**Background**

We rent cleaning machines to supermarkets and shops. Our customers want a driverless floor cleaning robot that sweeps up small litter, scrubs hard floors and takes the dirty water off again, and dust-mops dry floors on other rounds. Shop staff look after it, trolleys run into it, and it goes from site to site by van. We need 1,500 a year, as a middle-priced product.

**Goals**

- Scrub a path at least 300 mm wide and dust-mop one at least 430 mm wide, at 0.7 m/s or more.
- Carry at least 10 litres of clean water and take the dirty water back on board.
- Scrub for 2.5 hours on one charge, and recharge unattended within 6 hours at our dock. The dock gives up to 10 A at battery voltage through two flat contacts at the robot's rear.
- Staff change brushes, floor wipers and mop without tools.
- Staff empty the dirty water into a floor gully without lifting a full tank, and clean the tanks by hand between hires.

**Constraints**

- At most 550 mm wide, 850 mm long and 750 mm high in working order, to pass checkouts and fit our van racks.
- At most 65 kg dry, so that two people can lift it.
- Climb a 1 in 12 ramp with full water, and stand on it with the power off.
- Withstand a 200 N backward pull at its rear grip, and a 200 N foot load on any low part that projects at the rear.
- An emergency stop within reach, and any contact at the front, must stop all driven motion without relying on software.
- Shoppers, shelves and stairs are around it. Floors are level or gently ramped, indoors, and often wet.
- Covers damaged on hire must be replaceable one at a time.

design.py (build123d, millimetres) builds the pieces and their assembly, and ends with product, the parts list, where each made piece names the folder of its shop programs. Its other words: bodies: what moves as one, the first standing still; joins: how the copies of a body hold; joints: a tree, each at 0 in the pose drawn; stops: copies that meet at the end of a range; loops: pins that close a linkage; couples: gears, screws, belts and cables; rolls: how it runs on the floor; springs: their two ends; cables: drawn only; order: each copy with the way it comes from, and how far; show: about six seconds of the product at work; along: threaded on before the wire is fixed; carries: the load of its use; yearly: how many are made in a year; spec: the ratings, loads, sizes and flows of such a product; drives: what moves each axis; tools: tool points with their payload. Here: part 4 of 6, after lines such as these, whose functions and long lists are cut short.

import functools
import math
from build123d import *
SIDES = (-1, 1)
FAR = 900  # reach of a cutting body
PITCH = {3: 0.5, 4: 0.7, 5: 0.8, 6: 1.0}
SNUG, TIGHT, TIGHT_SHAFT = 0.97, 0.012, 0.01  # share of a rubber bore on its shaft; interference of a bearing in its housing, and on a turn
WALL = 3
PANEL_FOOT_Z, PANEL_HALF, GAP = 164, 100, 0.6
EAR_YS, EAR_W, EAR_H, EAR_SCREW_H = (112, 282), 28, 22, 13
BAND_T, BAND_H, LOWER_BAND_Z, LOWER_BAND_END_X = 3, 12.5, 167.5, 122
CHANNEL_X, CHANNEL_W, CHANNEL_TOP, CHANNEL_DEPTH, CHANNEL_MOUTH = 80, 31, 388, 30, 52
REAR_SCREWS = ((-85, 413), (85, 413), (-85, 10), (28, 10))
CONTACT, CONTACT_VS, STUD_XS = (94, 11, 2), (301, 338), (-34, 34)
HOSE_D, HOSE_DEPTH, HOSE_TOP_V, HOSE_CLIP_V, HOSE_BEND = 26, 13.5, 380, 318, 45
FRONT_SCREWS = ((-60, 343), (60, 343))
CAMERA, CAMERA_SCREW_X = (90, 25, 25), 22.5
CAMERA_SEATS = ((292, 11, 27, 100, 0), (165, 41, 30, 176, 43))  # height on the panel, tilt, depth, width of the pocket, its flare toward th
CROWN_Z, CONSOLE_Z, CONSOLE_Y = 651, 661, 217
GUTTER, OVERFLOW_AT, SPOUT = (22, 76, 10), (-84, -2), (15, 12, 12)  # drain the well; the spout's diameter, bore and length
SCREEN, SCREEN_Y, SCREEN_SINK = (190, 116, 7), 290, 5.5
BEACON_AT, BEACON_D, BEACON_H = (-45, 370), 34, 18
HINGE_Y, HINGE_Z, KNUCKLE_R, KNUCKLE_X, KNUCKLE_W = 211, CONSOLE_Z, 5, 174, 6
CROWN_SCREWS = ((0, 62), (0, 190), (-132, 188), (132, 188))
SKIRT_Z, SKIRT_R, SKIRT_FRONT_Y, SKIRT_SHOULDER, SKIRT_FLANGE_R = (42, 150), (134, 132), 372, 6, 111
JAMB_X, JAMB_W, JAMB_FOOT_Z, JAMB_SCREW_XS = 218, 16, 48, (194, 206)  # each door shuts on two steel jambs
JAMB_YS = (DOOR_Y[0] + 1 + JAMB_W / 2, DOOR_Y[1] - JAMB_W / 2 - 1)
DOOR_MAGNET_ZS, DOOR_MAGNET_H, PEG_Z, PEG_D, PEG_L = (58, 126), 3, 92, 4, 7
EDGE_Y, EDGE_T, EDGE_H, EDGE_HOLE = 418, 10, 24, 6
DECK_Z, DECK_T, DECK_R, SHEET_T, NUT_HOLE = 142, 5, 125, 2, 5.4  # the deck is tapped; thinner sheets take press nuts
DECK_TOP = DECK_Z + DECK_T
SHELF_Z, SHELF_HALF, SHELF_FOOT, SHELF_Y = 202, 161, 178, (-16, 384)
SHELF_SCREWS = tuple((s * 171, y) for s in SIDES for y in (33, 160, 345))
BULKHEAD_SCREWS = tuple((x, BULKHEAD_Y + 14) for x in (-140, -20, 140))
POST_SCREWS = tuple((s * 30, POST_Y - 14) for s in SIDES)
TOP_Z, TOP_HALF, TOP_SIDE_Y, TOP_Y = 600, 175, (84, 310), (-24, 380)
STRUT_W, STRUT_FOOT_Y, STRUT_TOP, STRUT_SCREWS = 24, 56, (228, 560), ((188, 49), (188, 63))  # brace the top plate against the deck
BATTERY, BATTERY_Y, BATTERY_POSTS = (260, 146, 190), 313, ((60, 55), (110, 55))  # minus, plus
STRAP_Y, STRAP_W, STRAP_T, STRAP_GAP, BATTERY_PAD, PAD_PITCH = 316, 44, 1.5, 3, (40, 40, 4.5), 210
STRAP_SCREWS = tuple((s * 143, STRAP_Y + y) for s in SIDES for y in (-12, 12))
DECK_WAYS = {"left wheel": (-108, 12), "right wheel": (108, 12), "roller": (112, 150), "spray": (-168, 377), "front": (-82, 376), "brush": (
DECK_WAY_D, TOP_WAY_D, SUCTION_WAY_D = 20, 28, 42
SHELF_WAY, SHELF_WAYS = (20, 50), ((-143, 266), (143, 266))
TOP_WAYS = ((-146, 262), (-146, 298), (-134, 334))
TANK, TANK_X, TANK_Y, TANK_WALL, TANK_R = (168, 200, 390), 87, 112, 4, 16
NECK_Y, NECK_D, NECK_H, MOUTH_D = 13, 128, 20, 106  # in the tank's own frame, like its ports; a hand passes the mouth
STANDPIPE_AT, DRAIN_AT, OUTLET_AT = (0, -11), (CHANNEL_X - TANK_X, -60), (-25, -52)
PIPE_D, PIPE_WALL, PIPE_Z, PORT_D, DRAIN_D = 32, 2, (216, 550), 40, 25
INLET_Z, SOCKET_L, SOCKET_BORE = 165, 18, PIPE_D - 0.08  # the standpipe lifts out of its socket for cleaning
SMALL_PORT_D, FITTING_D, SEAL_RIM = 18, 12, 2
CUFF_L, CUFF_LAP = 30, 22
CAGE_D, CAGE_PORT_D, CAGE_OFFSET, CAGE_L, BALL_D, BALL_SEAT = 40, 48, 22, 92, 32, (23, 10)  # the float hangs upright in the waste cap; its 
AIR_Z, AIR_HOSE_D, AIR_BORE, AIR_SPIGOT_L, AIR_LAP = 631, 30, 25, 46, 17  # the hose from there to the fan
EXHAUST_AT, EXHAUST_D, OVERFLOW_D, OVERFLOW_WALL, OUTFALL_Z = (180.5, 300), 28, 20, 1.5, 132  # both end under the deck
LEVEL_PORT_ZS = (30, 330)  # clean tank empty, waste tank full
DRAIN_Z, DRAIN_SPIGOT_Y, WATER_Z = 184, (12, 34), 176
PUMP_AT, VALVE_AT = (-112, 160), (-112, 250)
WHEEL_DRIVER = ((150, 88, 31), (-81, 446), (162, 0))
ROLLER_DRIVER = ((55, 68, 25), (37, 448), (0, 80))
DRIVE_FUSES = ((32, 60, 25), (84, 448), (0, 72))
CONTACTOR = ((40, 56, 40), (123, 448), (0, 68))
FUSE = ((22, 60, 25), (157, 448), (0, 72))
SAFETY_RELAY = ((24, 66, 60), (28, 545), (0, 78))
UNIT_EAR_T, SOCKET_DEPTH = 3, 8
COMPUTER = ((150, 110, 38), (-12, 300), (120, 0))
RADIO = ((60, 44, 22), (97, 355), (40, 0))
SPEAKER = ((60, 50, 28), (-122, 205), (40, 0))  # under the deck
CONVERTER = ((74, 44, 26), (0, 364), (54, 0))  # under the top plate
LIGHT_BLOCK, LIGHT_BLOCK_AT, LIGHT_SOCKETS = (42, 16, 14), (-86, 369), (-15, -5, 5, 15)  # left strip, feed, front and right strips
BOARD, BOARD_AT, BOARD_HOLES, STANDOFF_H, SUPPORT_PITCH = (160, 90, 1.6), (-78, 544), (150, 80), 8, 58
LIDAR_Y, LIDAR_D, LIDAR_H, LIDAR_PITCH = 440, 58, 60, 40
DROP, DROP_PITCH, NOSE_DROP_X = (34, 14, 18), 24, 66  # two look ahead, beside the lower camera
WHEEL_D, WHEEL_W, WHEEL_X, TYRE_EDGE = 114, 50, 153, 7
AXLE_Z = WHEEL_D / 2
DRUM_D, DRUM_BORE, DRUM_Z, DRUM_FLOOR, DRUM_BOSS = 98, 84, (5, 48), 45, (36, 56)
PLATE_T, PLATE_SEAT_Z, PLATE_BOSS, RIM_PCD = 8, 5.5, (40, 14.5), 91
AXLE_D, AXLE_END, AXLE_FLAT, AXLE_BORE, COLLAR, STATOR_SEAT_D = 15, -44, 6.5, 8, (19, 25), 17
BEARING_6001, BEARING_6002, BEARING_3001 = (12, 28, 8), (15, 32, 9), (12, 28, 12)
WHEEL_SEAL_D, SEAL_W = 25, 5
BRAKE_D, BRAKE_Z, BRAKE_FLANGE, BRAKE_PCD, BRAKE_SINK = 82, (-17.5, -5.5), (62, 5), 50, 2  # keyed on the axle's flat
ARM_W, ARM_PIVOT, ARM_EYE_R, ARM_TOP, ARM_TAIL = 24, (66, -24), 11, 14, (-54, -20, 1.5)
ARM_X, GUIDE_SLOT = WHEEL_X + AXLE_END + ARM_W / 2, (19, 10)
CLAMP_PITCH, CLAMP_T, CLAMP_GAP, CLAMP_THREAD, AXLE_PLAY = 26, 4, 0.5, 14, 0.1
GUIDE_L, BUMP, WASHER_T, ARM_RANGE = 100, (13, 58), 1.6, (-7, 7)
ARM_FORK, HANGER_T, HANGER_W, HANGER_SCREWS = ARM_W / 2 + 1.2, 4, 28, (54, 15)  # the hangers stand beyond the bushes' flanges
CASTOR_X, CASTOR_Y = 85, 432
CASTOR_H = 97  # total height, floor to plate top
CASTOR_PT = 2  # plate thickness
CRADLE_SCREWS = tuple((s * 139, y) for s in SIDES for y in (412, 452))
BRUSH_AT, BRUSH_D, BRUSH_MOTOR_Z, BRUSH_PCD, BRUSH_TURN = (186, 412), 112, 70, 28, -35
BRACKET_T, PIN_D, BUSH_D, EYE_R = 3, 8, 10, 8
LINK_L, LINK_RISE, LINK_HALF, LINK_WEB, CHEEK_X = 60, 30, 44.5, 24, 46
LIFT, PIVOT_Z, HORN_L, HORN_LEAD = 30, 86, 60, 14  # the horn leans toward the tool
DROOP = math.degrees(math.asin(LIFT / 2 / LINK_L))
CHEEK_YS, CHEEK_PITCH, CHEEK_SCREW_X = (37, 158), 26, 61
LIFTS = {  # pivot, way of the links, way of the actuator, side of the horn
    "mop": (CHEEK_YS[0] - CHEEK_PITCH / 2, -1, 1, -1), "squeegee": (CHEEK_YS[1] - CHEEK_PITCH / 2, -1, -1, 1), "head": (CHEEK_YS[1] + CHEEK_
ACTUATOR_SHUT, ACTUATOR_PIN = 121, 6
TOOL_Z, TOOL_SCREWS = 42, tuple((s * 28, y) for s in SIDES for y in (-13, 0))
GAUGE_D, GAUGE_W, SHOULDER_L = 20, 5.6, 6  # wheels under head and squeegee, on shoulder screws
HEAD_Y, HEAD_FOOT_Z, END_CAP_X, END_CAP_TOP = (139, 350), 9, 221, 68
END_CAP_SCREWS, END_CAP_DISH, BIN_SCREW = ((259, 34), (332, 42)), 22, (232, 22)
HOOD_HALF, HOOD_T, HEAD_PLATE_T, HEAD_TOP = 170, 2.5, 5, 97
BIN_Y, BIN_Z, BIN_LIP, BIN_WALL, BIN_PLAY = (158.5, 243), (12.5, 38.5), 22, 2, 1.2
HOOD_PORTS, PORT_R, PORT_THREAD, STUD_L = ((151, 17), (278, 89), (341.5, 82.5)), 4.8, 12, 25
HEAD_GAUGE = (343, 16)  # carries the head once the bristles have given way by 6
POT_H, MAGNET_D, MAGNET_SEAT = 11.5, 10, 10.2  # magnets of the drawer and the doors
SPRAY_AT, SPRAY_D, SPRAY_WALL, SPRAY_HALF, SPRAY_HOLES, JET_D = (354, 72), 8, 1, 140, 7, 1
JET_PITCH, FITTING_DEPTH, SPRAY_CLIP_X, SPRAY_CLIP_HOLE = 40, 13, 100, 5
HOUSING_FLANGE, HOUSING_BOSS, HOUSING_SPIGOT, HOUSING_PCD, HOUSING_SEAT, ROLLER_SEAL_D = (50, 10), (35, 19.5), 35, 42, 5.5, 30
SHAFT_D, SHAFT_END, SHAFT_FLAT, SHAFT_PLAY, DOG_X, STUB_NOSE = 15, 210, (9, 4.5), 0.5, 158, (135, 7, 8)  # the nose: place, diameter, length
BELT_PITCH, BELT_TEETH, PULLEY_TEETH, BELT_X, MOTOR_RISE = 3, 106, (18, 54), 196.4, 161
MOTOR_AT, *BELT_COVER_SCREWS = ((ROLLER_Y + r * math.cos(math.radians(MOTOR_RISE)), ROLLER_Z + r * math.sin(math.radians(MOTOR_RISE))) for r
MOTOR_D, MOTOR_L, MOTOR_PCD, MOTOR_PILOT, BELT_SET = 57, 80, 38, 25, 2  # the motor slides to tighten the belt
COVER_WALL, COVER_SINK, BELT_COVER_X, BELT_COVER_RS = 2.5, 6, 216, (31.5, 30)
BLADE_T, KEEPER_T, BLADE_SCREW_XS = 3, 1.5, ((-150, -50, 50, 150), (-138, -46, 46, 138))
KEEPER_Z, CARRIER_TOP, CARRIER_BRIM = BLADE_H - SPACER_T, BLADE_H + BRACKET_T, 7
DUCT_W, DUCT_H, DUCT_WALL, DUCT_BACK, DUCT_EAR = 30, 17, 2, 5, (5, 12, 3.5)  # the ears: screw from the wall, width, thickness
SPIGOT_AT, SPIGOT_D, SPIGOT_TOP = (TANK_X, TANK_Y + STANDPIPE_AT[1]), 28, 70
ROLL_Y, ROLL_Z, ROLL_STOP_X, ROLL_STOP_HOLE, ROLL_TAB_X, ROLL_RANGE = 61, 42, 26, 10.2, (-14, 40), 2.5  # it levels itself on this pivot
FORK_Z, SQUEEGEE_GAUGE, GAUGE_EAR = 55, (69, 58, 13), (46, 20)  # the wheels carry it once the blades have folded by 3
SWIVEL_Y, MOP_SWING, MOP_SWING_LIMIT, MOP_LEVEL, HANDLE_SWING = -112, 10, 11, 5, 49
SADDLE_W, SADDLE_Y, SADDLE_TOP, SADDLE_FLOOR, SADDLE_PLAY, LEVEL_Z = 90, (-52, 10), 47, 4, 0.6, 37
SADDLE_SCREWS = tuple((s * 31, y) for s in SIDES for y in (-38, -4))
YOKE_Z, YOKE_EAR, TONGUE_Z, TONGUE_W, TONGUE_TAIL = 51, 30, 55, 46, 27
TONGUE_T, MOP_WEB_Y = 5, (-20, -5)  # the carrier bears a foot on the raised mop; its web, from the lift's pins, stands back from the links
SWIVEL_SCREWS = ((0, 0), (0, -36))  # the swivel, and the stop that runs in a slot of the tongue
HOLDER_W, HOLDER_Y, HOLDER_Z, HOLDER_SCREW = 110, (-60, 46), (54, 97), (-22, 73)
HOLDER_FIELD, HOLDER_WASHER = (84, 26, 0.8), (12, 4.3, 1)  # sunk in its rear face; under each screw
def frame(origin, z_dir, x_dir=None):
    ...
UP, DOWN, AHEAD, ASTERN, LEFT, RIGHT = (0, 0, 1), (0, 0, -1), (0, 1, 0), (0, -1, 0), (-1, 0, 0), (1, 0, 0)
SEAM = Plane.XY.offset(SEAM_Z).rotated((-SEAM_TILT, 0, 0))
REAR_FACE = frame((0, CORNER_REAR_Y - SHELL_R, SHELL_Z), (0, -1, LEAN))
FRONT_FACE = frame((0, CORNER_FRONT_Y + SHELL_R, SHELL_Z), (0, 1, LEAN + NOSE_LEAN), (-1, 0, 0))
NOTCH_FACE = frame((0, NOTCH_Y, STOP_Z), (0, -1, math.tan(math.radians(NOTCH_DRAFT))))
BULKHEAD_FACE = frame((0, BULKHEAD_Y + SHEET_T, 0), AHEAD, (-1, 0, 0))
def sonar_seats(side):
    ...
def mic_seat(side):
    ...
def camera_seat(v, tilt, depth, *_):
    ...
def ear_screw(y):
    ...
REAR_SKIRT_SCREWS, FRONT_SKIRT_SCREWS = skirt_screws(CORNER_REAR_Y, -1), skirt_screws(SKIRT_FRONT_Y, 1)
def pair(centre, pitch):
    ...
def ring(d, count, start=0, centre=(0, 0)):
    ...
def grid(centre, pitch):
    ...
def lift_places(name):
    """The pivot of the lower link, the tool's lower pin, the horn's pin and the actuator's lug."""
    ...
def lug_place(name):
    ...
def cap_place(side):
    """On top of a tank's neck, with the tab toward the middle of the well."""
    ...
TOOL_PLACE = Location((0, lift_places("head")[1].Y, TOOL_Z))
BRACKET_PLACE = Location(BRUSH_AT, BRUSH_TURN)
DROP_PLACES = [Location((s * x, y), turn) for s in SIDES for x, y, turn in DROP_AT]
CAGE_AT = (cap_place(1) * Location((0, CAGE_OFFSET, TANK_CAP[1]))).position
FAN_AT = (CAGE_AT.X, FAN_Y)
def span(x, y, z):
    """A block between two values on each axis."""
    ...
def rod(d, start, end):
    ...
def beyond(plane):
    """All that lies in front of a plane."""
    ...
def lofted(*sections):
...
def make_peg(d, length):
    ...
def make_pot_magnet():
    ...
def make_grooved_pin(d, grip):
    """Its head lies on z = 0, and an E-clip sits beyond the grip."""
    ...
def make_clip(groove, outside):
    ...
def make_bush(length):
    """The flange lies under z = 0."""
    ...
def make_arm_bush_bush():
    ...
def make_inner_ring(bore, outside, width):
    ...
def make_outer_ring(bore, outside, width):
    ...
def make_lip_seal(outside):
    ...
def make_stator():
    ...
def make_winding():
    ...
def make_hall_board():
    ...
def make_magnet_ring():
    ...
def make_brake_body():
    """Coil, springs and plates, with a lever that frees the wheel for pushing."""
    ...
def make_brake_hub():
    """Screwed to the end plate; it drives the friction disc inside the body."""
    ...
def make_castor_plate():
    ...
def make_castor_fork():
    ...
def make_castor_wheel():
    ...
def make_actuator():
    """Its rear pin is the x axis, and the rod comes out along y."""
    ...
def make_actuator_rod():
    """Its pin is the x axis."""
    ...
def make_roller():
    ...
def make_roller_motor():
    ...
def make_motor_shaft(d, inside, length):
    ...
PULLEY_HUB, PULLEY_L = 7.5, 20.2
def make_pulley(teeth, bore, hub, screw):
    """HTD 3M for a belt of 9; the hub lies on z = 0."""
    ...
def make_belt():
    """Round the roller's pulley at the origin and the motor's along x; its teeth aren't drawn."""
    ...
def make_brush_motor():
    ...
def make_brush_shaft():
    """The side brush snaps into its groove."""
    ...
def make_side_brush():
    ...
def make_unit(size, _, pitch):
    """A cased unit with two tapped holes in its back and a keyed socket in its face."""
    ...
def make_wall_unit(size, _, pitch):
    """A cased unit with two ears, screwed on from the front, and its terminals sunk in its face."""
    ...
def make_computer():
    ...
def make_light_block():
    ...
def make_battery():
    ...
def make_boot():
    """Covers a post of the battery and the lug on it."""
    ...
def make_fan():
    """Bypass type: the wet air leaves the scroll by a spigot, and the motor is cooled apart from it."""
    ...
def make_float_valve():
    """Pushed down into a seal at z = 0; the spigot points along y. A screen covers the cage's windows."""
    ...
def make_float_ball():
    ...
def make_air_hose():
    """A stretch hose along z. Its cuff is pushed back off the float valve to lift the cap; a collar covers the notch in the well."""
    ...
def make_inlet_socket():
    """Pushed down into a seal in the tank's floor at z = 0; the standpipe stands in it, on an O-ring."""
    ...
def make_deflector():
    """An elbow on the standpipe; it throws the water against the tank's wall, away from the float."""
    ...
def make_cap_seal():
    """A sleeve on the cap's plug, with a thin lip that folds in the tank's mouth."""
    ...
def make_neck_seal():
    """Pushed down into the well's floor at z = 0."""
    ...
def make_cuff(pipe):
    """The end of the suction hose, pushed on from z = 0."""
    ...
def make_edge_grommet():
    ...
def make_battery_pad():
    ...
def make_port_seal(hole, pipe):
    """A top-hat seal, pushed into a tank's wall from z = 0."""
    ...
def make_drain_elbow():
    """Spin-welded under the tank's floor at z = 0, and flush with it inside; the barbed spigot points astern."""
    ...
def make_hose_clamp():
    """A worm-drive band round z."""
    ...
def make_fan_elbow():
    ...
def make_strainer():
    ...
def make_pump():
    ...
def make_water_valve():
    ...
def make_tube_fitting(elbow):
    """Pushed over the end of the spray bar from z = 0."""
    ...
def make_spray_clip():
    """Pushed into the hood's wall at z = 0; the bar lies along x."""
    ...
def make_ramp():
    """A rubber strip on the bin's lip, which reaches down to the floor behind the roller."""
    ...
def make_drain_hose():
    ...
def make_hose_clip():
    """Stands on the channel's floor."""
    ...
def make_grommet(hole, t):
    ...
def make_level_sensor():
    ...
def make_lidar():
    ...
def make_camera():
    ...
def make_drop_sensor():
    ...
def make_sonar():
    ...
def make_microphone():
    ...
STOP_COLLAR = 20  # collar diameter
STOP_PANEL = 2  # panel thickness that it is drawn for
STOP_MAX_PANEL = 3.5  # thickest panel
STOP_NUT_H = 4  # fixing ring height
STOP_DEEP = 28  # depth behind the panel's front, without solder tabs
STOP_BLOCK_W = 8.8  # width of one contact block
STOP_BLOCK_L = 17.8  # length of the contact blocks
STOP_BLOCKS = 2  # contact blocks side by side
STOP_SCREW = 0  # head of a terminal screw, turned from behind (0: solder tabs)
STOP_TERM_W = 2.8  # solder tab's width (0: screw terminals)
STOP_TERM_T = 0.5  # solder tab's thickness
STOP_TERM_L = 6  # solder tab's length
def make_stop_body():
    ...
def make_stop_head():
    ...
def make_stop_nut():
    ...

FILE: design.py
def make_stop_contacts():
    top = -STOP_MAX_PANEL - STOP_NUT_H - 2
    with BuildPart() as contacts:
        with Locations((0, 0, top - 3)):
            Box(STOP_COLLAR, STOP_COLLAR, 6)  # coupling on the body's end
        fillet(contacts.edges().filter_by(Axis.Z), 2)
        with Locations((0, 0, (top - 6 - STOP_DEEP) / 2)):
            with GridLocations(STOP_BLOCK_W, 0, STOP_BLOCKS, 1):
                Box(STOP_BLOCK_W - 0.3, STOP_BLOCK_L, STOP_DEEP + top - 6)
        if STOP_SCREW:
            with GridLocations(STOP_BLOCK_W, STOP_BLOCK_L, STOP_BLOCKS, 2):
                with Locations((0, 0, 8 - STOP_DEEP)):
                    Box(4.5, 12, 4.5, mode=Mode.SUBTRACT)  # the wire goes in at the block's end
            with GridLocations(STOP_BLOCK_W, STOP_BLOCK_L - 10, STOP_BLOCKS, 2):
                with Locations((0, 0, -STOP_DEEP)):
                    Cylinder(STOP_SCREW / 2 + 0.5, 6, mode=Mode.SUBTRACT)
                with Locations((0, 0, 2.2 - STOP_DEEP)):
                    Cylinder(STOP_SCREW / 2, 2.4)  # terminal screw, sunk
                with Locations((0, 0, 1 - STOP_DEEP)):
                    Box(STOP_SCREW, 1, 1.6, mode=Mode.SUBTRACT)
        else:
            with Locations((0, 0, -STOP_DEEP - STOP_TERM_L / 2)):
                with GridLocations(STOP_BLOCK_W, STOP_BLOCK_L - 1.6 * STOP_TERM_W, STOP_BLOCKS, 2):
                    Box(STOP_TERM_W, STOP_TERM_T, STOP_TERM_L)
    return contacts.part


def make_power_button():
    return body_of(turned((0, -20), (10, -20), (10, -10), (12, -10), (12, 0), (14, 0), (13, 2), (9, 2), (9, 2.5), (0, 2.5)))


def make_screen():
    return body_of(block(*SCREEN[:2], 6, 0, SCREEN[2]))


def make_beacon():
    with BuildPart() as lamp:
        add(rod(BEACON_D, (0, 0, 0), (0, 0, BEACON_H)))
        fillet(lamp.edges().group_by(Axis.Z)[-1], 10)
        add(rod(11.8, (0, 0, 0), (0, 0, -10)))
    return lamp.part


def lower_band(x0, x1, y0):
    """Each panel carries its own length, so that it comes off alone."""
    z0, z1 = LOWER_BAND_Z, LOWER_BAND_Z + BAND_H
    band = body_of(hull(z0, z1, -BAND_T), less=[hull(z0 - 1, z1 + 1), span((-LOWER_BAND_END_X, LOWER_BAND_END_X), (-FAR, 0), (0, FAR))])
    return body_of(band & span((x0, x1), (y0, FAR), (0, FAR)))


def make_side_band(side):
    return lower_band(*sorted((side * (PANEL_HALF + GAP / 2), side * FAR)), -FAR)


def make_front_band():
    return lower_band(GAP / 2 - PANEL_HALF, PANEL_HALF - GAP / 2, 0)


def make_upper_band():
    return body_of(hull(500, CROWN_Z, -BAND_T), less=[hull(499, CROWN_Z + 1), beyond(SEAM.offset(BAND_H - 1)), beyond(SEAM.offset(-BAND_H / 25).rotated((180, 0, 0)))])


def make_safety_edge():
    z0, z1 = SKIRT_Z[0], SKIRT_Z[0] + EDGE_H
    with BuildPart() as edge:
        add(lofted(*(plan(z, skirt_radius(z) + EDGE_T, SKIRT_FRONT_Y) for z in (z0, z1))))
        fillet(edge.edges().group_by(Axis.Z)[0] + edge.edges().group_by(Axis.Z)[-1], 7)
        add([skirt_body(), span((-FAR, FAR), (-FAR, EDGE_Y), (0, FAR))], mode=Mode.SUBTRACT)
    return edge.part


RELEASE_GRIP = SADDLE_Y[1] - SADDLE_Y[0] + 2 * (BRACKET_T + SADDLE_PLAY) + 0.6


def make_release_pin():
    """A detent pin with a cross handle; its sprung ball gives way at a pull of 25 N."""
    d, tip, ball = PIN_D - 0.04, RELEASE_GRIP + 8.5, Solid.make_sphere(1.5, Plane((PIN_D / 2 - 0.85, 0, RELEASE_GRIP + 1.3)))
    return body_of(turned((0, -14), (14, -14), (14, 0), (d, 0), (d, tip - 1.2), (d - 2.4, tip), (0, tip)), ball, block(66, 10, 3, -30, -12))


# Places
def on(plane, points=((0, 0),)):
    place = plane.location if isinstance(plane, Plane) else plane
    return [place * Location(p) for p in points]


def under(z, points):
    return [Location((x, y, z), (180, 0, 0)) for x, y in points]


def back_of(plane, depth, points):
    """On the far side of a wall, facing away from it."""
    return [place * Location((0, 0, -depth), (180, 0, 0)) for place in on(plane, points)]


def across(side, x, y, z, x_dir=AHEAD):
    """z points sideways, to the left (-1) or the right (1)."""
    return Plane((x, y, z), x_dir, (side, 0, 0)).location


def wheel(z=0):
    return [across(s, s * (WHEEL_X + z), 0, AXLE_Z, DOWN) for s in SIDES]


def on_bulkhead(points, out=0):
    return on(BULKHEAD_FACE.offset(out), [(-x, z) for x, z in points])


def link_place(name, z):
    return Location((0, LIFTS[name][0], z), (0, 0, 180 if LIFTS[name][1] < 0 else 0)) * Location((0, 0, 0), (-DROOP, 0, 0))


def lift_pins(name):
    """Frame below and above, then tool below and above."""
    return [p + Vector(0, 0, up) for p in lift_places(name)[:2] for up in (0, LINK_RISE)]


def actuator_place(name, at):
    """Turned so that its motor lies inboard."""
    *_, side, hand = LIFTS[name]
    return Location(lift_places(name)[at], (0, 0, 180 if side > 0 else 0)) * Location((0, 0, 0), (0, 180 if side * hand < 0 else 0, 0))


def head_side(side, x, points, x_dir=AHEAD):
    return [across(side, side * x, y, z, x_dir) for y, z in points]


def tank_place(side, at=(0, 0, 0)):
    return Location((side * TANK_X, TANK_Y, SHELF_Z)) * Location(at)


HOME, FLIP, RADIAL = Location(), Location((0, 0, 0), (180, 0, 0)), Location((0, 0, 0), (0, 90, 0))
MOP_PLACE = Location((0, SWIVEL_Y, 0), (0, 0, MOP_SWING))
RELEASE_PLACE = MOP_PLACE * frame((0, SADDLE_Y[0] - SADDLE_PLAY - BRACKET_T, LEVEL_Z), AHEAD).location
MOTOR_PLACE = across(1, HOOD_HALF, *MOTOR_AT) * Location((0, 0, 0), (0, 0, MOTOR_RISE))
SHAFT_PLACE = across(1, 0, *ROLLER_AT, UP)
BIG_PULLEY = across(-1, BELT_X + PULLEY_L - 6.35, *ROLLER_AT, UP)
SMALL_PULLEY = MOTOR_PLACE * Location((0, 0, BELT_X - PULLEY_L + 6.35 - HOOD_HALF), (0, 0, 90))
CASTOR_PLACES = [Location((s * CASTOR_X, CASTOR_Y, CASTOR_H), (0, 0, 90)) for s in SIDES]
BRUSH_PLACE = BRACKET_PLACE * Location((0, 0, BRUSH_MOTOR_Z)) * FLIP
CLIP_PLACE = on(REAR_FACE.offset(-CHANNEL_DEPTH), [(CHANNEL_X, HOSE_CLIP_V)])[0]
CAMERA_PLACES = [FRONT_FACE.location * camera_seat(*seat).location for seat in CAMERA_SEATS]
BUTTON_PLACE = BUTTON_SEAT.location
FAN_PLACE, LIGHT_BLOCK_PLACE = under(TOP_Z - SHEET_T, [FAN_AT, LIGHT_BLOCK_AT])
NOSE_DROP_PLACES = on(CAMERA_PLACES[1], pair((0, 0), (2 * NOSE_DROP_X, 0)))
ROLL_FACE = frame((0, ROLL_Y + 1, 0), ASTERN)  # of the carrier's tab
GAUGE_PLACES = [*(across(-s, s * HOOD_HALF, *HEAD_GAUGE) for s in SIDES), *(across(s, s * SQUEEGEE_GAUGE[0], *SQUEEGEE_GAUGE[1:]) for s in SIDES)]
LEVEL_PLACES = [across(s, s * (TANK_X + TANK[0] / 2), TANK_Y, SHELF_Z + z) for s, z in zip(SIDES, LEVEL_PORT_ZS)]
PIN_GRIP, FORK_GRIP, CLEVIS_GRIP = 2 * (CHEEK_X + BRACKET_T) + 0.8, 2 * (ARM_FORK + HANGER_T) + 0.6, 10.3
MOP_PIN_GRIP = 2 * (CHEEK_X + TONGUE_T) + 0.8
ARM_PIVOT_AT = (ARM_PIVOT[0], AXLE_Z + ARM_PIVOT[1])
STUD_SPOTS = [(x, v) for v in CONTACT_VS for x in STUD_XS]
EAR_SPOTS = [tuple(ear_screw(y))[1:] for y in EAR_YS]
FLANGE_BACK = FLANGE_DEPTH + SHEET_T / 2

NUT_PLACES = {
    "Shelf-1": under(SHELF_Z - SHEET_T, STRAP_SCREWS) + back_of(REAR_FACE, FLANGE_BACK, REAR_SCREWS[2:]),
    "Bulkhead-1": on(level(SHELF_Z + SHEET_T), BULKHEAD_SCREWS) + under(TOP_Z - 2 * SHEET_T, BULKHEAD_SCREWS) + [p * FLIP for p in on_bulkhead(BULKHEAD_SPOTS, -SHEET_T)],
    "Rear post-1": on(level(SHELF_Z + SHEET_T), POST_SCREWS) + under(TOP_Z - 2 * SHEET_T, POST_SCREWS),
    "Top plate-1": [
        *under(TOP_Z - SHEET_T, CROWN_SCREWS), *(across(-s, s * (TOP_HALF - SHEET_T), *at) for s in SIDES for at in (*EAR_SPOTS, STRUT_TOP)),
        *back_of(REAR_FACE, FLANGE_BACK, REAR_SCREWS[:2]), *back_of(FRONT_FACE, FLANGE_BACK, FRONT_SCREWS)],
    "Mop yoke-1": [MOP_PLACE * across(-s, s * (YOKE_SIDE - BRACKET_T), *HOLDER_SCREW) for s in SIDES],
}
NUT_SEATS = [(sheet, place) for sheet, places in NUT_PLACES.items() for place in places]

if __name__ == "__main__":
    m3x6, m3x8, m3x10 = (make_screw(3, n) for n in (6, 8, 10))
    m4x8, m4x10, m4x14 = (make_screw(4, n) for n in (8, 10, 14))
    m5x8, m5x10, m5x16 = (make_screw(5, n) for n in (8, 10, 16))
    m3_nut, clip6, clip4, short_bush = make_nut(3, 5.5, 2.4), make_clip(6, 12), make_clip(4, 9), make_bush(4)
    m6_thin_nut, washer, pivot_screw = make_nut(6, 10, 3), make_ring(16, 8.4, WASHER_T), make_shoulder_screw(SHOULDER_L)

    def each(piece, places):
        return [place * piece for place in places]

    assembly = Compound(children=[
        HOME * make_deck(),  # Deck-1
        HOME * make_shelf(),  # Shelf-1
        HOME * make_bulkhead(),  # Bulkhead-1
        HOME * make_rear_post(),  # Rear post-1
        HOME * make_top_plate(),  # Top plate-1
        HOME * make_left_strut(),  # Left strut-1
        HOME * make_right_strut(),  # Right strut-1
        *each(m4x8, on(level(DECK_TOP + BRACKET_T), STRUT_SPOTS) + [head_side(s, TOP_HALF + BRACKET_T, [STRUT_TOP])[0] for s in SIDES]),  # Strut screw
        *each(make_door_jamb(), [Location((0, y, 0), (0, 0, 180 if s < 0 else 0)) for s in SIDES for y in JAMB_YS]),  # Door jamb
        *each(make_screw(4, 6), under(DECK_Z - BRACKET_T, JAMB_SPOTS)),  # Jamb screw
        *each(make_grommet(DECK_WAY_D, DECK_T), on(level(DECK_TOP), DECK_WAYS.values())),  # Deck grommet
        *each(make_grommet(TOP_WAY_D, SHEET_T), on(level(TOP_Z), TOP_WAYS)),  # Top grommet
        *each(make_edge_grommet(), on(level(SHELF_Z), SHELF_WAYS)),  # Shelf grommet
        *each(make_press_nut(), [place for _, place in NUT_SEATS]),  # Press nut
        *each(m5x8, on(level(DECK_TOP + SHEET_T), SHELF_SCREWS)),  # Shelf screw
        *each(m4x8, under(SHELF_Z - SHEET_T, [*BULKHEAD_SCREWS, *POST_SCREWS])),  # Foot screw
        *each(m4x8, on(level(TOP_Z), [*BULKHEAD_SCREWS, *POST_SCREWS])),  # Top screw

        HOME * make_left_panel(),  # Left panel-1
        HOME * make_right_panel(),  # Right panel-1
        REAR_FACE.location * make_rear_panel(),  # Rear panel-1
        FRONT_FACE.location * make_front_panel(),  # Front panel-1
        HOME * make_crown(),  # Crown-1
        HOME * make_lid(),  # Lid-1
        HOME * make_left_sill(),  # Left sill-1
        HOME * make_right_sill(),  # Right sill-1
        HOME * make_rear_skirt(),  # Rear skirt-1
        HOME * make_front_skirt(),  # Front skirt-1
        HOME * make_left_door(),  # Left door-1
        HOME * make_right_door(),  # Right door-1
        HOME * make_side_band(-1),  # Left band-1
        HOME * make_side_band(1),  # Right band-1
        HOME * make_front_band(),  # Front band-1
        HOME * make_upper_band(),  # Upper band-1
        HOME * make_safety_edge(),  # Safety edge-1
        *each(m4x8, [p for s in SIDES for p in head_side(s, TOP_HALF + WALL, EAR_SPOTS)]),  # Ear screw
        *each(m4x14, on(REAR_FACE, REAR_SCREWS)),  # Rear screw
        *each(m4x14, on(FRONT_FACE, FRONT_SCREWS)),  # Front screw
        *each(m4x8, on(level(TOP_Z + WALL), CROWN_SCREWS)),  # Crown screw
        *each(m4x8, on(level(DECK_TOP + WALL), SILL_SPOTS)),  # Sill screw
        *each(m4x8, on(level(DECK_TOP + WALL), [*REAR_SKIRT_SCREWS, *FRONT_SKIRT_SCREWS])),  # Skirt screw
        *each(make_peg(MAGNET_D, DOOR_MAGNET_H), [across(s, s * JAMB_X, y, z) for s in SIDES for y in JAMB_YS for z in DOOR_MAGNET_ZS]),  # Door magnet
        *each(make_peg(4, 16), [across(-s, s * (KNUCKLE_X + KNUCKLE_W - 0.3), HINGE_Y, HINGE_Z) for s in SIDES]),  # Hinge pin
        *each(make_contact(), on(REAR_FACE, [(0, v) for v in CONTACT_VS])),  # Charging contact
        *each(make_peg(3, 12), back_of(REAR_FACE, -CONTACT[2], STUD_SPOTS)),  # Contact stud
        *each(m3_nut, back_of(REAR_FACE, WALL, STUD_SPOTS)),  # Contact nut
        HOME * make_drain_hose(),  # Drain hose-1
        frame((CHANNEL_X, DRAIN_SPIGOT_Y[1] - 5.5, DRAIN_Z), ASTERN).location * make_hose_clamp(),  # Hose clamp-1
        CLIP_PLACE * make_hose_clip(),  # Hose clip-1
        CLIP_PLACE * Location((0, 0, 1)) * m3x8,  # Clip screw-1
        CLIP_PLACE * Location((0, 0, 0.3 - WALL)) * FLIP * m3_nut,  # Clip nut-1
        *each(make_sonar(), [seat.location for s in SIDES for seat in sonar_seats(s)]),  # Sonar
        *each(make_microphone(), [mic_seat(s).location for s in SIDES]),  # Microphone
        *each(make_camera(), CAMERA_PLACES),  # Depth camera
        *each(m3x8, [p for place in CAMERA_PLACES for p in back_of(place, WALL - 0.3, pair((0, 0), (2 * CAMERA_SCREW_X, 0)))]),  # Camera screw
        NOTCH_FACE.location * make_stop_body(),  # Stop button-1
        NOTCH_FACE.location * make_stop_head(),  # Stop button head-1
        NOTCH_FACE.location * make_stop_contacts(),  # Stop button contacts-1
        NOTCH_FACE.offset(STOP_PANEL - WALL).location * make_stop_nut(),  # Stop button nut-1
        BUTTON_PLACE * make_power_button(),  # Power button-1
        back_of(BUTTON_PLACE, WALL, [(0, 0)])[0] * make_nut(12, 14, 2),  # Power button nut-1
        Location((0, SCREEN_Y, CONSOLE_Z - SCREEN_SINK)) * make_screen(),  # Screen-1
        Location((*BEACON_AT, CONSOLE_Z)) * make_beacon(),  # Beacon-1

        tank_place(-1) * make_clean_tank(),  # Clean tank-1
        tank_place(1) * make_waste_tank(),  # Waste tank-1
        cap_place(-1) * make_clean_cap(),  # Clean cap-1
        cap_place(1) * make_waste_cap(),  # Waste cap-1
        *each(make_cap_seal(), [cap_place(s) for s in SIDES]),  # Cap seal
        *each(make_neck_seal(), on(level(TOP_Z + WALL), pair((0, TANK_Y + NECK_Y), (2 * TANK_X, 0)))),  # Neck seal
        Location((*OVERFLOW_AT, OUTFALL_Z)) * make_overflow_pipe(),  # Overflow pipe-1
        Location((*OVERFLOW_AT, DECK_TOP)) * make_grommet(OVERFLOW_D + 4, DECK_T),  # Overflow grommet-1
        tank_place(1, STANDPIPE_AT) * make_inlet_socket(),  # Inlet socket-1
        Location((*SPIGOT_AT, PIPE_Z[0])) * make_standpipe(),  # Standpipe-1
        Location((*SPIGOT_AT, PIPE_Z[1] - SOCKET_L)) * make_deflector(),  # Deflector-1
        tank_place(1, STANDPIPE_AT) * make_port_seal(PORT_D, PIPE_D),  # Pipe seal-1
        *each(make_port_seal(SMALL_PORT_D, FITTING_D), [*(place * FLIP for place in LEVEL_PLACES), tank_place(-1, OUTLET_AT)]),  # Fitting seal
        tank_place(1, DRAIN_AT) * make_drain_elbow(),  # Drain elbow-1
        tank_place(-1, OUTLET_AT) * make_strainer(),  # Strainer-1
        Location(CAGE_AT) * FLIP * make_port_seal(CAGE_PORT_D, CAGE_D),  # Float seal-1
        Location(CAGE_AT) * make_float_valve(),  # Float valve-1
        Location(CAGE_AT) * make_float_ball(),  # Float ball-1
        frame((CAGE_AT.X, CAGE_AT.Y + AIR_SPIGOT_L - AIR_LAP, AIR_Z), AHEAD).location * make_air_hose(),  # Air hose-1
        FAN_PLACE * make_fan_elbow(),  # Fan elbow-1
        FAN_PLACE * make_fan(),  # Suction fan-1
        *each(m4x8, on(level(TOP_Z), FAN_SCREWS)),  # Fan screw
        Location((*EXHAUST_AT, DECK_TOP)) * make_grommet(EXHAUST_D + 5, DECK_T),  # Exhaust grommet-1
        Location((*SPIGOT_AT, INLET_Z + CUFF_LAP)) * FLIP * make_cuff(PIPE_D),  # Upper cuff-1
        *each(make_level_sensor(), LEVEL_PLACES),  # Level sensor
        Location((*PUMP_AT, DECK_TOP)) * make_pump(),  # Pump-1
        Location((*VALVE_AT, DECK_TOP)) * make_water_valve(),  # Water valve-1
        *each(m4x8, on(level(DECK_TOP + 3), [*PUMP_SCREWS, *VALVE_SCREWS])),  # Pump screw

        Location((0, BATTERY_Y, SHELF_Z)) * make_battery(),  # Battery-1
        *each(make_boot(), on(Location((0, BATTERY_Y, SHELF_Z + BATTERY[2])), BATTERY_POSTS)),  # Terminal boot
        Location((0, STRAP_Y, SHELF_Z)) * make_battery_strap(),  # Battery strap-1
        *each(make_battery_pad(), under(SHELF_Z + BATTERY[2] + STRAP_GAP, pair((0, STRAP_Y), (PAD_PITCH, 0)))),  # Battery pad
        *each(m4x8, on(level(SHELF_Z + STRAP_T), STRAP_SCREWS)),  # Strap screw
        on_bulkhead([WHEEL_DRIVER[1]])[0] * make_wall_unit(*WHEEL_DRIVER),  # Wheel driver-1
        on_bulkhead([ROLLER_DRIVER[1]])[0] * make_wall_unit(*ROLLER_DRIVER),  # Roller driver-1
        on_bulkhead([CONTACTOR[1]])[0] * make_wall_unit(*CONTACTOR),  # Contactor-1
        on_bulkhead([FUSE[1]])[0] * make_wall_unit(*FUSE),  # Main fuse-1
        on_bulkhead([DRIVE_FUSES[1]])[0] * make_wall_unit(*DRIVE_FUSES),  # Drive fuses-1
        on_bulkhead([SAFETY_RELAY[1]])[0] * make_wall_unit(*SAFETY_RELAY),  # Safety relay-1
        *each(m4x8, on_bulkhead(BULKHEAD_SPOTS, UNIT_EAR_T)),  # Bulkhead screw
        *each(make_ring(4.2, 3, SHEET_T + STANDOFF_H), on_bulkhead(grid(BOARD_AT, BOARD_HOLES), -SHEET_T)),  # Standoff
        *each(make_peg(10, STANDOFF_H), on_bulkhead(pair(BOARD_AT, (0, SUPPORT_PITCH)))),  # Board support
        on_bulkhead([BOARD_AT], STANDOFF_H)[0] * make_control_board(),  # Control board-1
        *each(m3x6, on_bulkhead(grid(BOARD_AT, BOARD_HOLES), STANDOFF_H + BOARD[2])),  # Board screw
        Location((*COMPUTER[1], TOP_Z)) * make_computer(),  # Computer-1
        Location((*RADIO[1], TOP_Z)) * make_unit(*RADIO),  # Radio-1
        Location((*SPEAKER[1], DECK_Z), (0, 180, 0)) * make_unit(*SPEAKER),  # Speaker-1
        *each(m4x10, on(level(DECK_TOP), pair(*SPEAKER[1:]))),  # Speaker screw
        Location((*CONVERTER[1], TOP_Z - SHEET_T), (0, 180, 0)) * make_unit(*CONVERTER),  # Converter-1
        LIGHT_BLOCK_PLACE * make_light_block(),  # Light block-1
        *each(m4x8, under(TOP_Z - SHEET_T, TOP_SPOTS[:-2]) + on(level(TOP_Z), TOP_SPOTS[-2:])),  # Unit screw
        Location((0, LIDAR_Y, CASTOR_H + BRACKET_T)) * make_lidar(),  # Lidar-1
        *each(m4x8, under(CASTOR_H, LIDAR_SCREWS)),  # Lidar screw
        *each(make_drop_sensor(), [Location((0, 0, DECK_Z)) * place * FLIP for place in DROP_PLACES] + NOSE_DROP_PLACES),  # Drop sensor
        *each(m3x10, on(level(DECK_TOP), DROP_SCREWS)),  # Drop sensor screw
        *each(m3x8, [p for place in NOSE_DROP_PLACES for p in back_of(place, WALL - 0.3, DROP_HOLES)]),  # Nose sensor screw

        *each(make_axle(), wheel()),  # Axle
        *each(make_drum(), wheel()),  # Drum
        *each(make_end_plate(), wheel()),  # End plate
        *each(make_tyre(), wheel()),  # Tyre
        *each(make_hub_cap(), wheel()),  # Hub cap
        *each(make_stator(), wheel()),  # Stator
        *each(make_winding(), wheel()),  # Winding
        *each(make_hall_board(), wheel()),  # Hall board
        *each(make_magnet_ring(), wheel()),  # Magnet ring
        *each(make_inner_ring(*BEARING_6002), wheel(PLATE_SEAT_Z)),  # Plate bearing inner
        *each(make_outer_ring(*BEARING_6002), wheel(PLATE_SEAT_Z)),  # Plate bearing outer
        *each(make_inner_ring(*BEARING_6001), wheel(DRUM_FLOOR)),  # Drum bearing inner
        *each(make_outer_ring(*BEARING_6001), wheel(DRUM_FLOOR)),  # Drum bearing outer
        *each(make_lip_seal(WHEEL_SEAL_D), wheel()),  # Wheel seal
        *each(m3x10, [p for place in wheel() for p in back_of(place, 0, ring(RIM_PCD, 6))]),  # Rim screw
        *each(make_brake_hub(), wheel()),  # Brake hub
        *each(m3x8, [p for place in wheel() for p in back_of(place, BRAKE_FLANGE[1] - BRAKE_SINK, ring(BRAKE_PCD, 3))]),  # Brake screw
        *each(make_brake_body(), wheel()),  # Brake
        *each(make_swing_arm(), [Location((s * ARM_X, 0, AXLE_Z)) for s in SIDES]),  # Swing arm
        *each(make_axle_clamp(), [Location((s * ARM_X, 0, AXLE_Z - AXLE_FLAT)) for s in SIDES]),  # Axle clamp
        *each(m5x16, under(AXLE_Z - AXLE_FLAT - CLAMP_T, grid((0, 0), (2 * ARM_X, CLAMP_PITCH)))),  # Clamp screw
        *each(make_arm_bush_bush(), [across(k, s * ARM_X + k * ARM_W / 2, *ARM_PIVOT_AT) for s in SIDES for k in SIDES]),  # Arm bush
        *each(make_arm_hanger(), [Location((s * ARM_X, *ARM_PIVOT_AT), (0, 0, a)) for s in SIDES for a in (0, 180)]),  # Arm hanger
        *each(m5x10, under(DECK_Z - HANGER_T, ARM_SPOTS)),  # Hanger screw
        *each(make_grooved_pin(PIN_D, FORK_GRIP), [across(-s, s * (ARM_X + ARM_FORK + HANGER_T), *ARM_PIVOT_AT) for s in SIDES]),  # Arm pin
        *each(clip6, [across(-s, s * (ARM_X + ARM_FORK + HANGER_T - FORK_GRIP), *ARM_PIVOT_AT, UP) for s in SIDES]),  # Arm clip
        *each(make_wheel_spring(), on(level(AXLE_Z + ARM_TOP), GUIDE_SPOTS)),  # Wheel spring
        *each(make_shoulder_screw(GUIDE_L), under(DECK_Z, GUIDE_SPOTS)),  # Spring guide
        *each(m6_thin_nut, on(level(DECK_TOP), GUIDE_SPOTS)),  # Guide nut
        *each(washer, on(level(DECK_Z - GUIDE_L), GUIDE_SPOTS)),  # Guide washer
        *each(make_ring(16, SNUG * PIN_D, 2), on(level(DECK_Z - GUIDE_L + WASHER_T), GUIDE_SPOTS)),  # Rebound washer
        *each(make_ring(BUMP[0], SNUG * PIN_D, BUMP[1]), under(DECK_Z, GUIDE_SPOTS)),  # Bump stop

        HOME * make_castor_cradle(),  # Castor cradle-1
        *each(m5x8, under(DECK_Z - BRACKET_T, CRADLE_SCREWS)),  # Cradle screw
        *each(make_castor_plate(), CASTOR_PLACES),  # Castor plate
        *each(make_castor_fork(), CASTOR_PLACES),  # Castor fork
        *each(make_castor_wheel(), CASTOR_PLACES),  # Castor wheel
        *each(make_screw(6, 14), under(CASTOR_H - CASTOR_PT, CASTOR_SPOTS)),  # Castor screw
        *each(make_lock_nut(), on(level(CASTOR_H + BRACKET_T), CASTOR_SPOTS)),  # Castor nut
        BRACKET_PLACE * make_brush_bracket(),  # Brush bracket-1
        *each(m5x8, under(DECK_Z - BRACKET_T, BRUSH_SPOTS)),  # Brush bracket screw
        BRUSH_PLACE * make_brush_motor(),  # Brush motor-1
        BRUSH_PLACE * make_brush_shaft(),  # Brush motor shaft-1
        *each(m3x8, on(BRUSH_PLACE * Location((0, 0, BRACKET_T)), ring(BRUSH_PCD, 4, 45))),  # Brush motor screw
        BRACKET_PLACE * make_side_brush(),  # Side brush-1

        *each(make_cheek(), [Location((0, y, 0), (0, 0, a)) for y in CHEEK_YS for a in (0, 180)]),  # Cheek
        *each(m5x8, under(DECK_Z - BRACKET_T, CHEEK_SPOTS)),  # Cheek screw
        *each(make_link(), [link_place(n, PIVOT_Z) for n in LIFTS]),  # Link
        *each(make_crank(), [link_place(n, PIVOT_Z + LINK_RISE) for n in ("mop", "head")]),  # Crank
        link_place("squeegee", PIVOT_Z + LINK_RISE) * make_squeegee_crank(),  # Squeegee crank-1
        *each(short_bush, [across(-s, s * LINK_HALF, p.Y, p.Z) for n in LIFTS for p in lift_pins(n) for s in SIDES]),  # Link bush
        *each(make_grooved_pin(PIN_D, PIN_GRIP), [across(1, -CHEEK_X - BRACKET_T, p.Y, p.Z) for n in LIFTS for p in lift_pins(n)[:2 if n == "mop" else 4]]),  # Link pin
        *each(make_grooved_pin(PIN_D, MOP_PIN_GRIP), [across(1, -CHEEK_X - TONGUE_T, p.Y, p.Z) for p in lift_pins("mop")[2:]]),  # Mop pin
        *each(clip6, [across(1, (MOP_PIN_GRIP - TONGUE_T if n == "mop" and k > 1 else PIN_GRIP - BRACKET_T) - CHEEK_X, p.Y, p.Z, (0, LIFTS[n][1] * (1 if k > 1 else -1), 0)) for n in LIFTS for k, p in enumerate(lift_pins(n))]),  # Link clip
        TOOL_PLACE * make_tool_bracket(),  # Tool bracket-1
        *each(make_peg(4, 10), on(TOOL_PLACE * Location((0, 0, -HOOD_T)), TOOL_SCREWS)),  # Hood stud
        *each(make_nut(4, 7, 3.2), on(TOOL_PLACE * Location((0, 0, BRACKET_T)), TOOL_SCREWS)),  # Hood nut
        *each(make_actuator_lug(), [lug_place(n) for n in LIFTS]),  # Actuator lug
        *each(m4x8, on(level(DECK_TOP + BRACKET_T), LUG_SPOTS)),  # Lug screw
        *each(make_actuator(), [actuator_place(n, 3) for n in LIFTS]),  # Actuator
        *each(make_actuator_rod(), [actuator_place(n, 2) for n in LIFTS]),  # Actuator rod
        *each(make_grooved_pin(ACTUATOR_PIN, CLEVIS_GRIP), [across(1, p.X - 5, p.Y, p.Z) for n in LIFTS for p in lift_places(n)[2:]]),  # Actuator pin
        *each(clip4, [across(1, p.X - 5 + CLEVIS_GRIP, p.Y, p.Z, DOWN) for n in LIFTS for p in lift_places(n)[2:]]),  # Actuator clip

        HOME * make_hood(),  # Hood-1
        across(1, -HEAD_PLATE_X, 0, 0) * make_left_head_plate(),  # Left head plate-1
        across(1, HOOD_HALF, 0, 0) * make_right_head_plate(),  # Right head plate-1
        *each(m5x16, head_side(1, HEAD_PLATE_X, HOOD_PORTS)),  # Port screw
        *each(make_set_screw(5, STUD_L), head_side(-1, HOOD_HALF + STUD_L - PORT_THREAD + 2, HOOD_PORTS)),  # Port stud
        *each(make_thumb_nut(), head_side(-1, HEAD_PLATE_X, HOOD_PORTS[1:])),  # Thumb nut
        *each(make_ring(GAUGE_D, PIN_D + 0.1, GAUGE_W), [place * Location((0, 0, (SHOULDER_L - GAUGE_W) / 2)) for place in GAUGE_PLACES]),  # Gauge wheel
        *each(pivot_screw, GAUGE_PLACES),  # Gauge screw
        *each(m6_thin_nut, [back_of(place, BRACKET_T, [(0, 0)])[0] for place in GAUGE_PLACES[2:]]),  # Gauge nut
        *each(make_bearing_housing(), [across(s, s * HOOD_HALF, *ROLLER_AT) for s in SIDES]),  # Bearing housing
        *each(m3x10, [p for s in SIDES for p in head_side(s, HOOD_HALF + HOUSING_FLANGE[1], ring(HOUSING_PCD, 4, 45, ROLLER_AT))]),  # Housing screw
        *each(make_inner_ring(*BEARING_3001), [across(s, s * (HOOD_HALF + HOUSING_SEAT), *ROLLER_AT) for s in SIDES]),  # Roller bearing inner
        *each(make_outer_ring(*BEARING_3001), [across(s, s * (HOOD_HALF + HOUSING_SEAT), *ROLLER_AT) for s in SIDES]),  # Roller bearing outer
        *each(make_lip_seal(ROLLER_SEAL_D), [across(-s, s * (HOOD_HALF + SEAL_W), *ROLLER_AT) for s in SIDES]),  # Roller seal
        SHAFT_PLACE * make_drive_stub(),  # Drive stub-1
        SHAFT_PLACE * FLIP * make_idle_stub(),  # Idle stub-1
        SHAFT_PLACE * Location((-13, 0, DOG_X)) * RADIAL * make_peg(4, 26),  # Drive pin-1
        SHAFT_PLACE * make_roller(),  # Roller-1
        MOTOR_PLACE * make_roller_motor(),  # Roller motor-1
        MOTOR_PLACE * Location((0, 0, 0), (0, 0, 90)) * make_motor_shaft(8, 39, 32),  # Roller motor shaft-1
        *each(m4x10, on(MOTOR_PLACE * Location((0, 0, HEAD_PLATE_T)), ring(MOTOR_PCD, 4, 45))),  # Motor screw
        BIG_PULLEY * make_pulley(PULLEY_TEETH[1], 10, 33, 5),  # Roller pulley-1
        BIG_PULLEY * Location((14.5, 0, PULLEY_HUB / 2)) * RADIAL * make_set_screw(5, 10),  # Roller pulley screw-1
        SMALL_PULLEY * make_pulley(PULLEY_TEETH[0], 8, 15, 3),  # Motor pulley-1
        SMALL_PULLEY * Location((7.5, 0, PULLEY_HUB / 2)) * RADIAL * make_set_screw(3, 4),  # Motor pulley screw-1
        across(1, BELT_X, *ROLLER_AT) * Location((0, 0, 0), (0, 0, MOTOR_RISE)) * make_belt(),  # Belt-1
        across(1, HEAD_PLATE_X, 0, 0) * make_belt_cover(),  # Belt cover-1

        *each(make_screw(4, 40), head_side(1, BELT_COVER_X - COVER_SINK, BELT_COVER_SCREWS)),  # Belt cover screw
        across(-1, -HEAD_PLATE_X, 0, 0, ASTERN) * make_end_cap(),  # End cap-1
        *each(make_screw(4, 35), head_side(-1, END_CAP_X - COVER_SINK, END_CAP_SCREWS)),  # End cap screw
        *each(make_pot_magnet(), head_side(-1, HEAD_PLATE_X, END_CAP_SCREWS)),  # Drawer magnet
        *each(make_peg(MAGNET_D, HEAD_PLATE_T), head_side(-1, HOOD_HALF, END_CAP_SCREWS)),  # Striker
        HOME * make_litter_bin(),  # Litter bin-1
        head_side(-1, END_CAP_X, [BIN_SCREW])[0] * m3x10,  # Bin screw-1
        across(1, BIN_X[0] + BIN_WALL + 0.35, *BIN_SCREW) * m3_nut,  # Bin nut-1
        HOME * make_ramp(),  # Ramp-1
        across(1, 0, *SPRAY_AT, DOWN) * make_spray_bar(),  # Spray bar-1
        *each(make_spray_clip(), on(HOOD_FACE, SPRAY_CLIPS)),  # Spray clip
        across(-1, FITTING_DEPTH - SPRAY_HALF, *SPRAY_AT) * make_tube_fitting(elbow=True),  # Spray elbow-1
        across(1, SPRAY_HALF - FITTING_DEPTH, *SPRAY_AT) * make_tube_fitting(elbow=False),  # Spray plug-1

        HOME * make_squeegee_spacer(),  # Squeegee spacer-1
        HOME * make_rear_blade(),  # Rear blade-1
        HOME * make_front_blade(),  # Front blade-1
        HOME * make_rear_keeper(),  # Rear keeper-1
        HOME * make_front_keeper(),  # Front keeper-1
        *each(m4x10, [squeegee_face(arc, x, BLADE_T + KEEPER_T).location for arc, x in BLADE_SEATS]),  # Blade screw
        HOME * make_squeegee_carrier(),  # Squeegee carrier-1
        *each(make_thumb_screw(12), on(level(CARRIER_TOP), THUMB_SPOTS)),  # Thumb screw
        DUCT_PLACE * make_suction_duct(),  # Suction duct-1
        *each(make_screw(4, 6), on(DUCT_PLACE * Location((0, 0, DUCT_EAR[2])), DUCT_SCREWS)),  # Duct screw
        Location((0, lift_places("squeegee")[1].Y, FORK_Z)) * make_squeegee_fork(),  # Squeegee fork-1
        on(ROLL_FACE.offset(1), ROLL_SPOTS)[0] * short_bush,  # Roll bush-1
        *each(washer, on(ROLL_FACE.offset(BRACKET_T + 1.2), ROLL_SPOTS)),  # Roll washer
        *each(pivot_screw, on(ROLL_FACE, ROLL_SPOTS)),  # Roll screw
        *each(m6_thin_nut, back_of(ROLL_FACE, BRACKET_T, ROLL_SPOTS)),  # Roll nut
        Location((*SPIGOT_AT, SPIGOT_TOP - CUFF_LAP)) * make_cuff(SPIGOT_D),  # Lower cuff-1

        Location((0, lift_places("mop")[1].Y, TONGUE_Z)) * make_mop_carrier(),  # Mop carrier-1
        Location((0, SWIVEL_Y, TONGUE_Z)) * make_bush(TONGUE_T + 1),  # Swivel bush-1
        *each(washer, on(MOP_PLACE * Location((0, 0, TONGUE_Z + TONGUE_T + 0.2)), SWIVEL_SCREWS)),  # Swivel washer
        *each(make_shoulder_screw(SHOULDER_L + TONGUE_T - BRACKET_T), on(MOP_PLACE * Location((0, 0, YOKE_Z + BRACKET_T)), SWIVEL_SCREWS)),  # Swivel screw
        *each(m6_thin_nut, back_of(MOP_PLACE, -YOKE_Z, SWIVEL_SCREWS)),  # Swivel nut
        MOP_PLACE * make_mop_yoke(),  # Mop yoke-1
        MOP_PLACE * make_mop_holder(),  # Mop holder-1
        *each(make_ring(*HOLDER_WASHER), [MOP_PLACE * across(s, s * (HOLDER_W / 2 - 0.25), *HOLDER_SCREW) for s in SIDES]),  # Holder washer
        *each(m4x10, [MOP_PLACE * across(s, s * (HOLDER_W / 2 - 0.25 + HOLDER_WASHER[2]), *HOLDER_SCREW) for s in SIDES]),  # Holder screw
        RELEASE_PLACE * make_release_pin(),  # Release pin-1
        MOP_PLACE * make_mop_saddle(),  # Mop saddle-1
        MOP_PLACE * make_mop_plate(),  # Mop plate-1
        MOP_PLACE * make_mop_pad(),  # Mop pad-1
        *each(m4x8, on(MOP_PLACE * Location((0, 0, MOP_TOP + SADDLE_FLOOR)), SADDLE_SCREWS)),  # Saddle screw
    ])


# The product
def named(piece, *numbers):
    return [f"{piece}-{n}" for n in numbers]


def first(piece, count, start=0):
    return named(piece, *range(start + 1, start + count + 1))


def one(*pieces, n=1):
    return [f"{piece}-{n}" for piece in pieces]


ANODISED = "#1d1e21 anodised"


def made(name, material, finish, **more):
    return {name: {"folder": name.lower().replace(" ", "_"), "material": material, "finish": finish, **more}}


def bought(name, what, material, finish, grams, **more):
    return {name: {"bought": what, "material": material, "finish": finish, "grams": grams, **more}}


def standard(what, *names, **more):
    return {name: {"bought": what, **more} for name in names}


def thread(d, start, end, male=False, pitch=None):
    return {"male": male, "d": d, "pitch": pitch or PITCH[d], "from": list(start), "to": list(end)}


def holes(d, points, depth):
    return [thread(d, (*p, 0), (*p, depth)) for p in points]


def unit(name, what, grams, sizes, finish=ANODISED):
    return bought(name, what, "aluminium", finish, grams, threads=holes(4, pair((0, 0), sizes[2]), 8))


def put(copies, way=None, travel=30, **more):
    return {"put": [copies] if isinstance(copies, str) else copies, **({"from": list(way), "travel": travel} if way else {}), **more}


def group(name, *steps):
    return {"group": name, "steps": list(steps)}


def nuts_in(sheet):
    return [(f"Press nut-{k + 1}", place.z_axis.direction) for k, (owner, place) in enumerate(NUT_SEATS) if owner == sheet]


def with_nuts(sheet):
    return [put(sheet), *(put(nut, way, 4) for nut, way in nuts_in(sheet))]


def hinge(name, on_body, at, axis, moves=None, **more):
    return {"name": name, "type": "hinge", "on": on_body, "moves": moves or name, "at": list(at), "axis": list(axis), **more}


WHEELS = {"left": (1, -1), "right": (2, 1)}  # copy number and side
MOP_AHEAD, MOP_RIGHT = MOP_PLACE.y_axis.direction, MOP_PLACE.x_axis.direction
BLACK, ZINC, SHEET, STAINLESS, ALUMINIUM = "#17181b plastic", "zinc steel", "galvanised steel DX51D", "stainless steel 304", "aluminium 6061-T6"
HUB_MOTOR = "frameless outer-rotor motor 84 x 24, 24 V 120 W, 18 slots, 20 magnets, with Hall and encoder board"
ACTUATOR = "linear actuator 24 V 20 W, 300 N, 10 mm/s, stroke 40, long fork, self-locking, end switches, potentiometer"
ROLLER_MOTOR = "brushless motor 57 mm, 24 V 120 W, 2700 rpm, 0.42 N m, Hall sensors"
BRUSH_MOTOR = "gear motor 37 mm, 24 V 15 W, 30:1, 150 rpm, 0.6 N m, sealed 6 mm D-shaft with a groove"
CASTOR = "swivel castor, top plate 60 x 60, 75 x 25 rubber, 50 kg"
STOP = "emergency stop button 16 mm, 30 mm head, twist release, 2 NC"
BUTTON = "latching push button 12 mm, two poles, 24 V 2 A, IP65"
BRAKE = "spring-applied brake 24 V 10 W, 3.2 N m, 82 x 12, with hand release"
FLOAT_VALVE = "push-in float shut-off 40 mm, upright, with ball and filter screen"
ROLLER_BEARING = "stainless double-row ball bearing S3001-2RS, 12 x 28 x 12"
SHOULDER_THREAD = [thread(6, (0, 0, 0), (0, 0, -11), male=True)]

pieces = {}
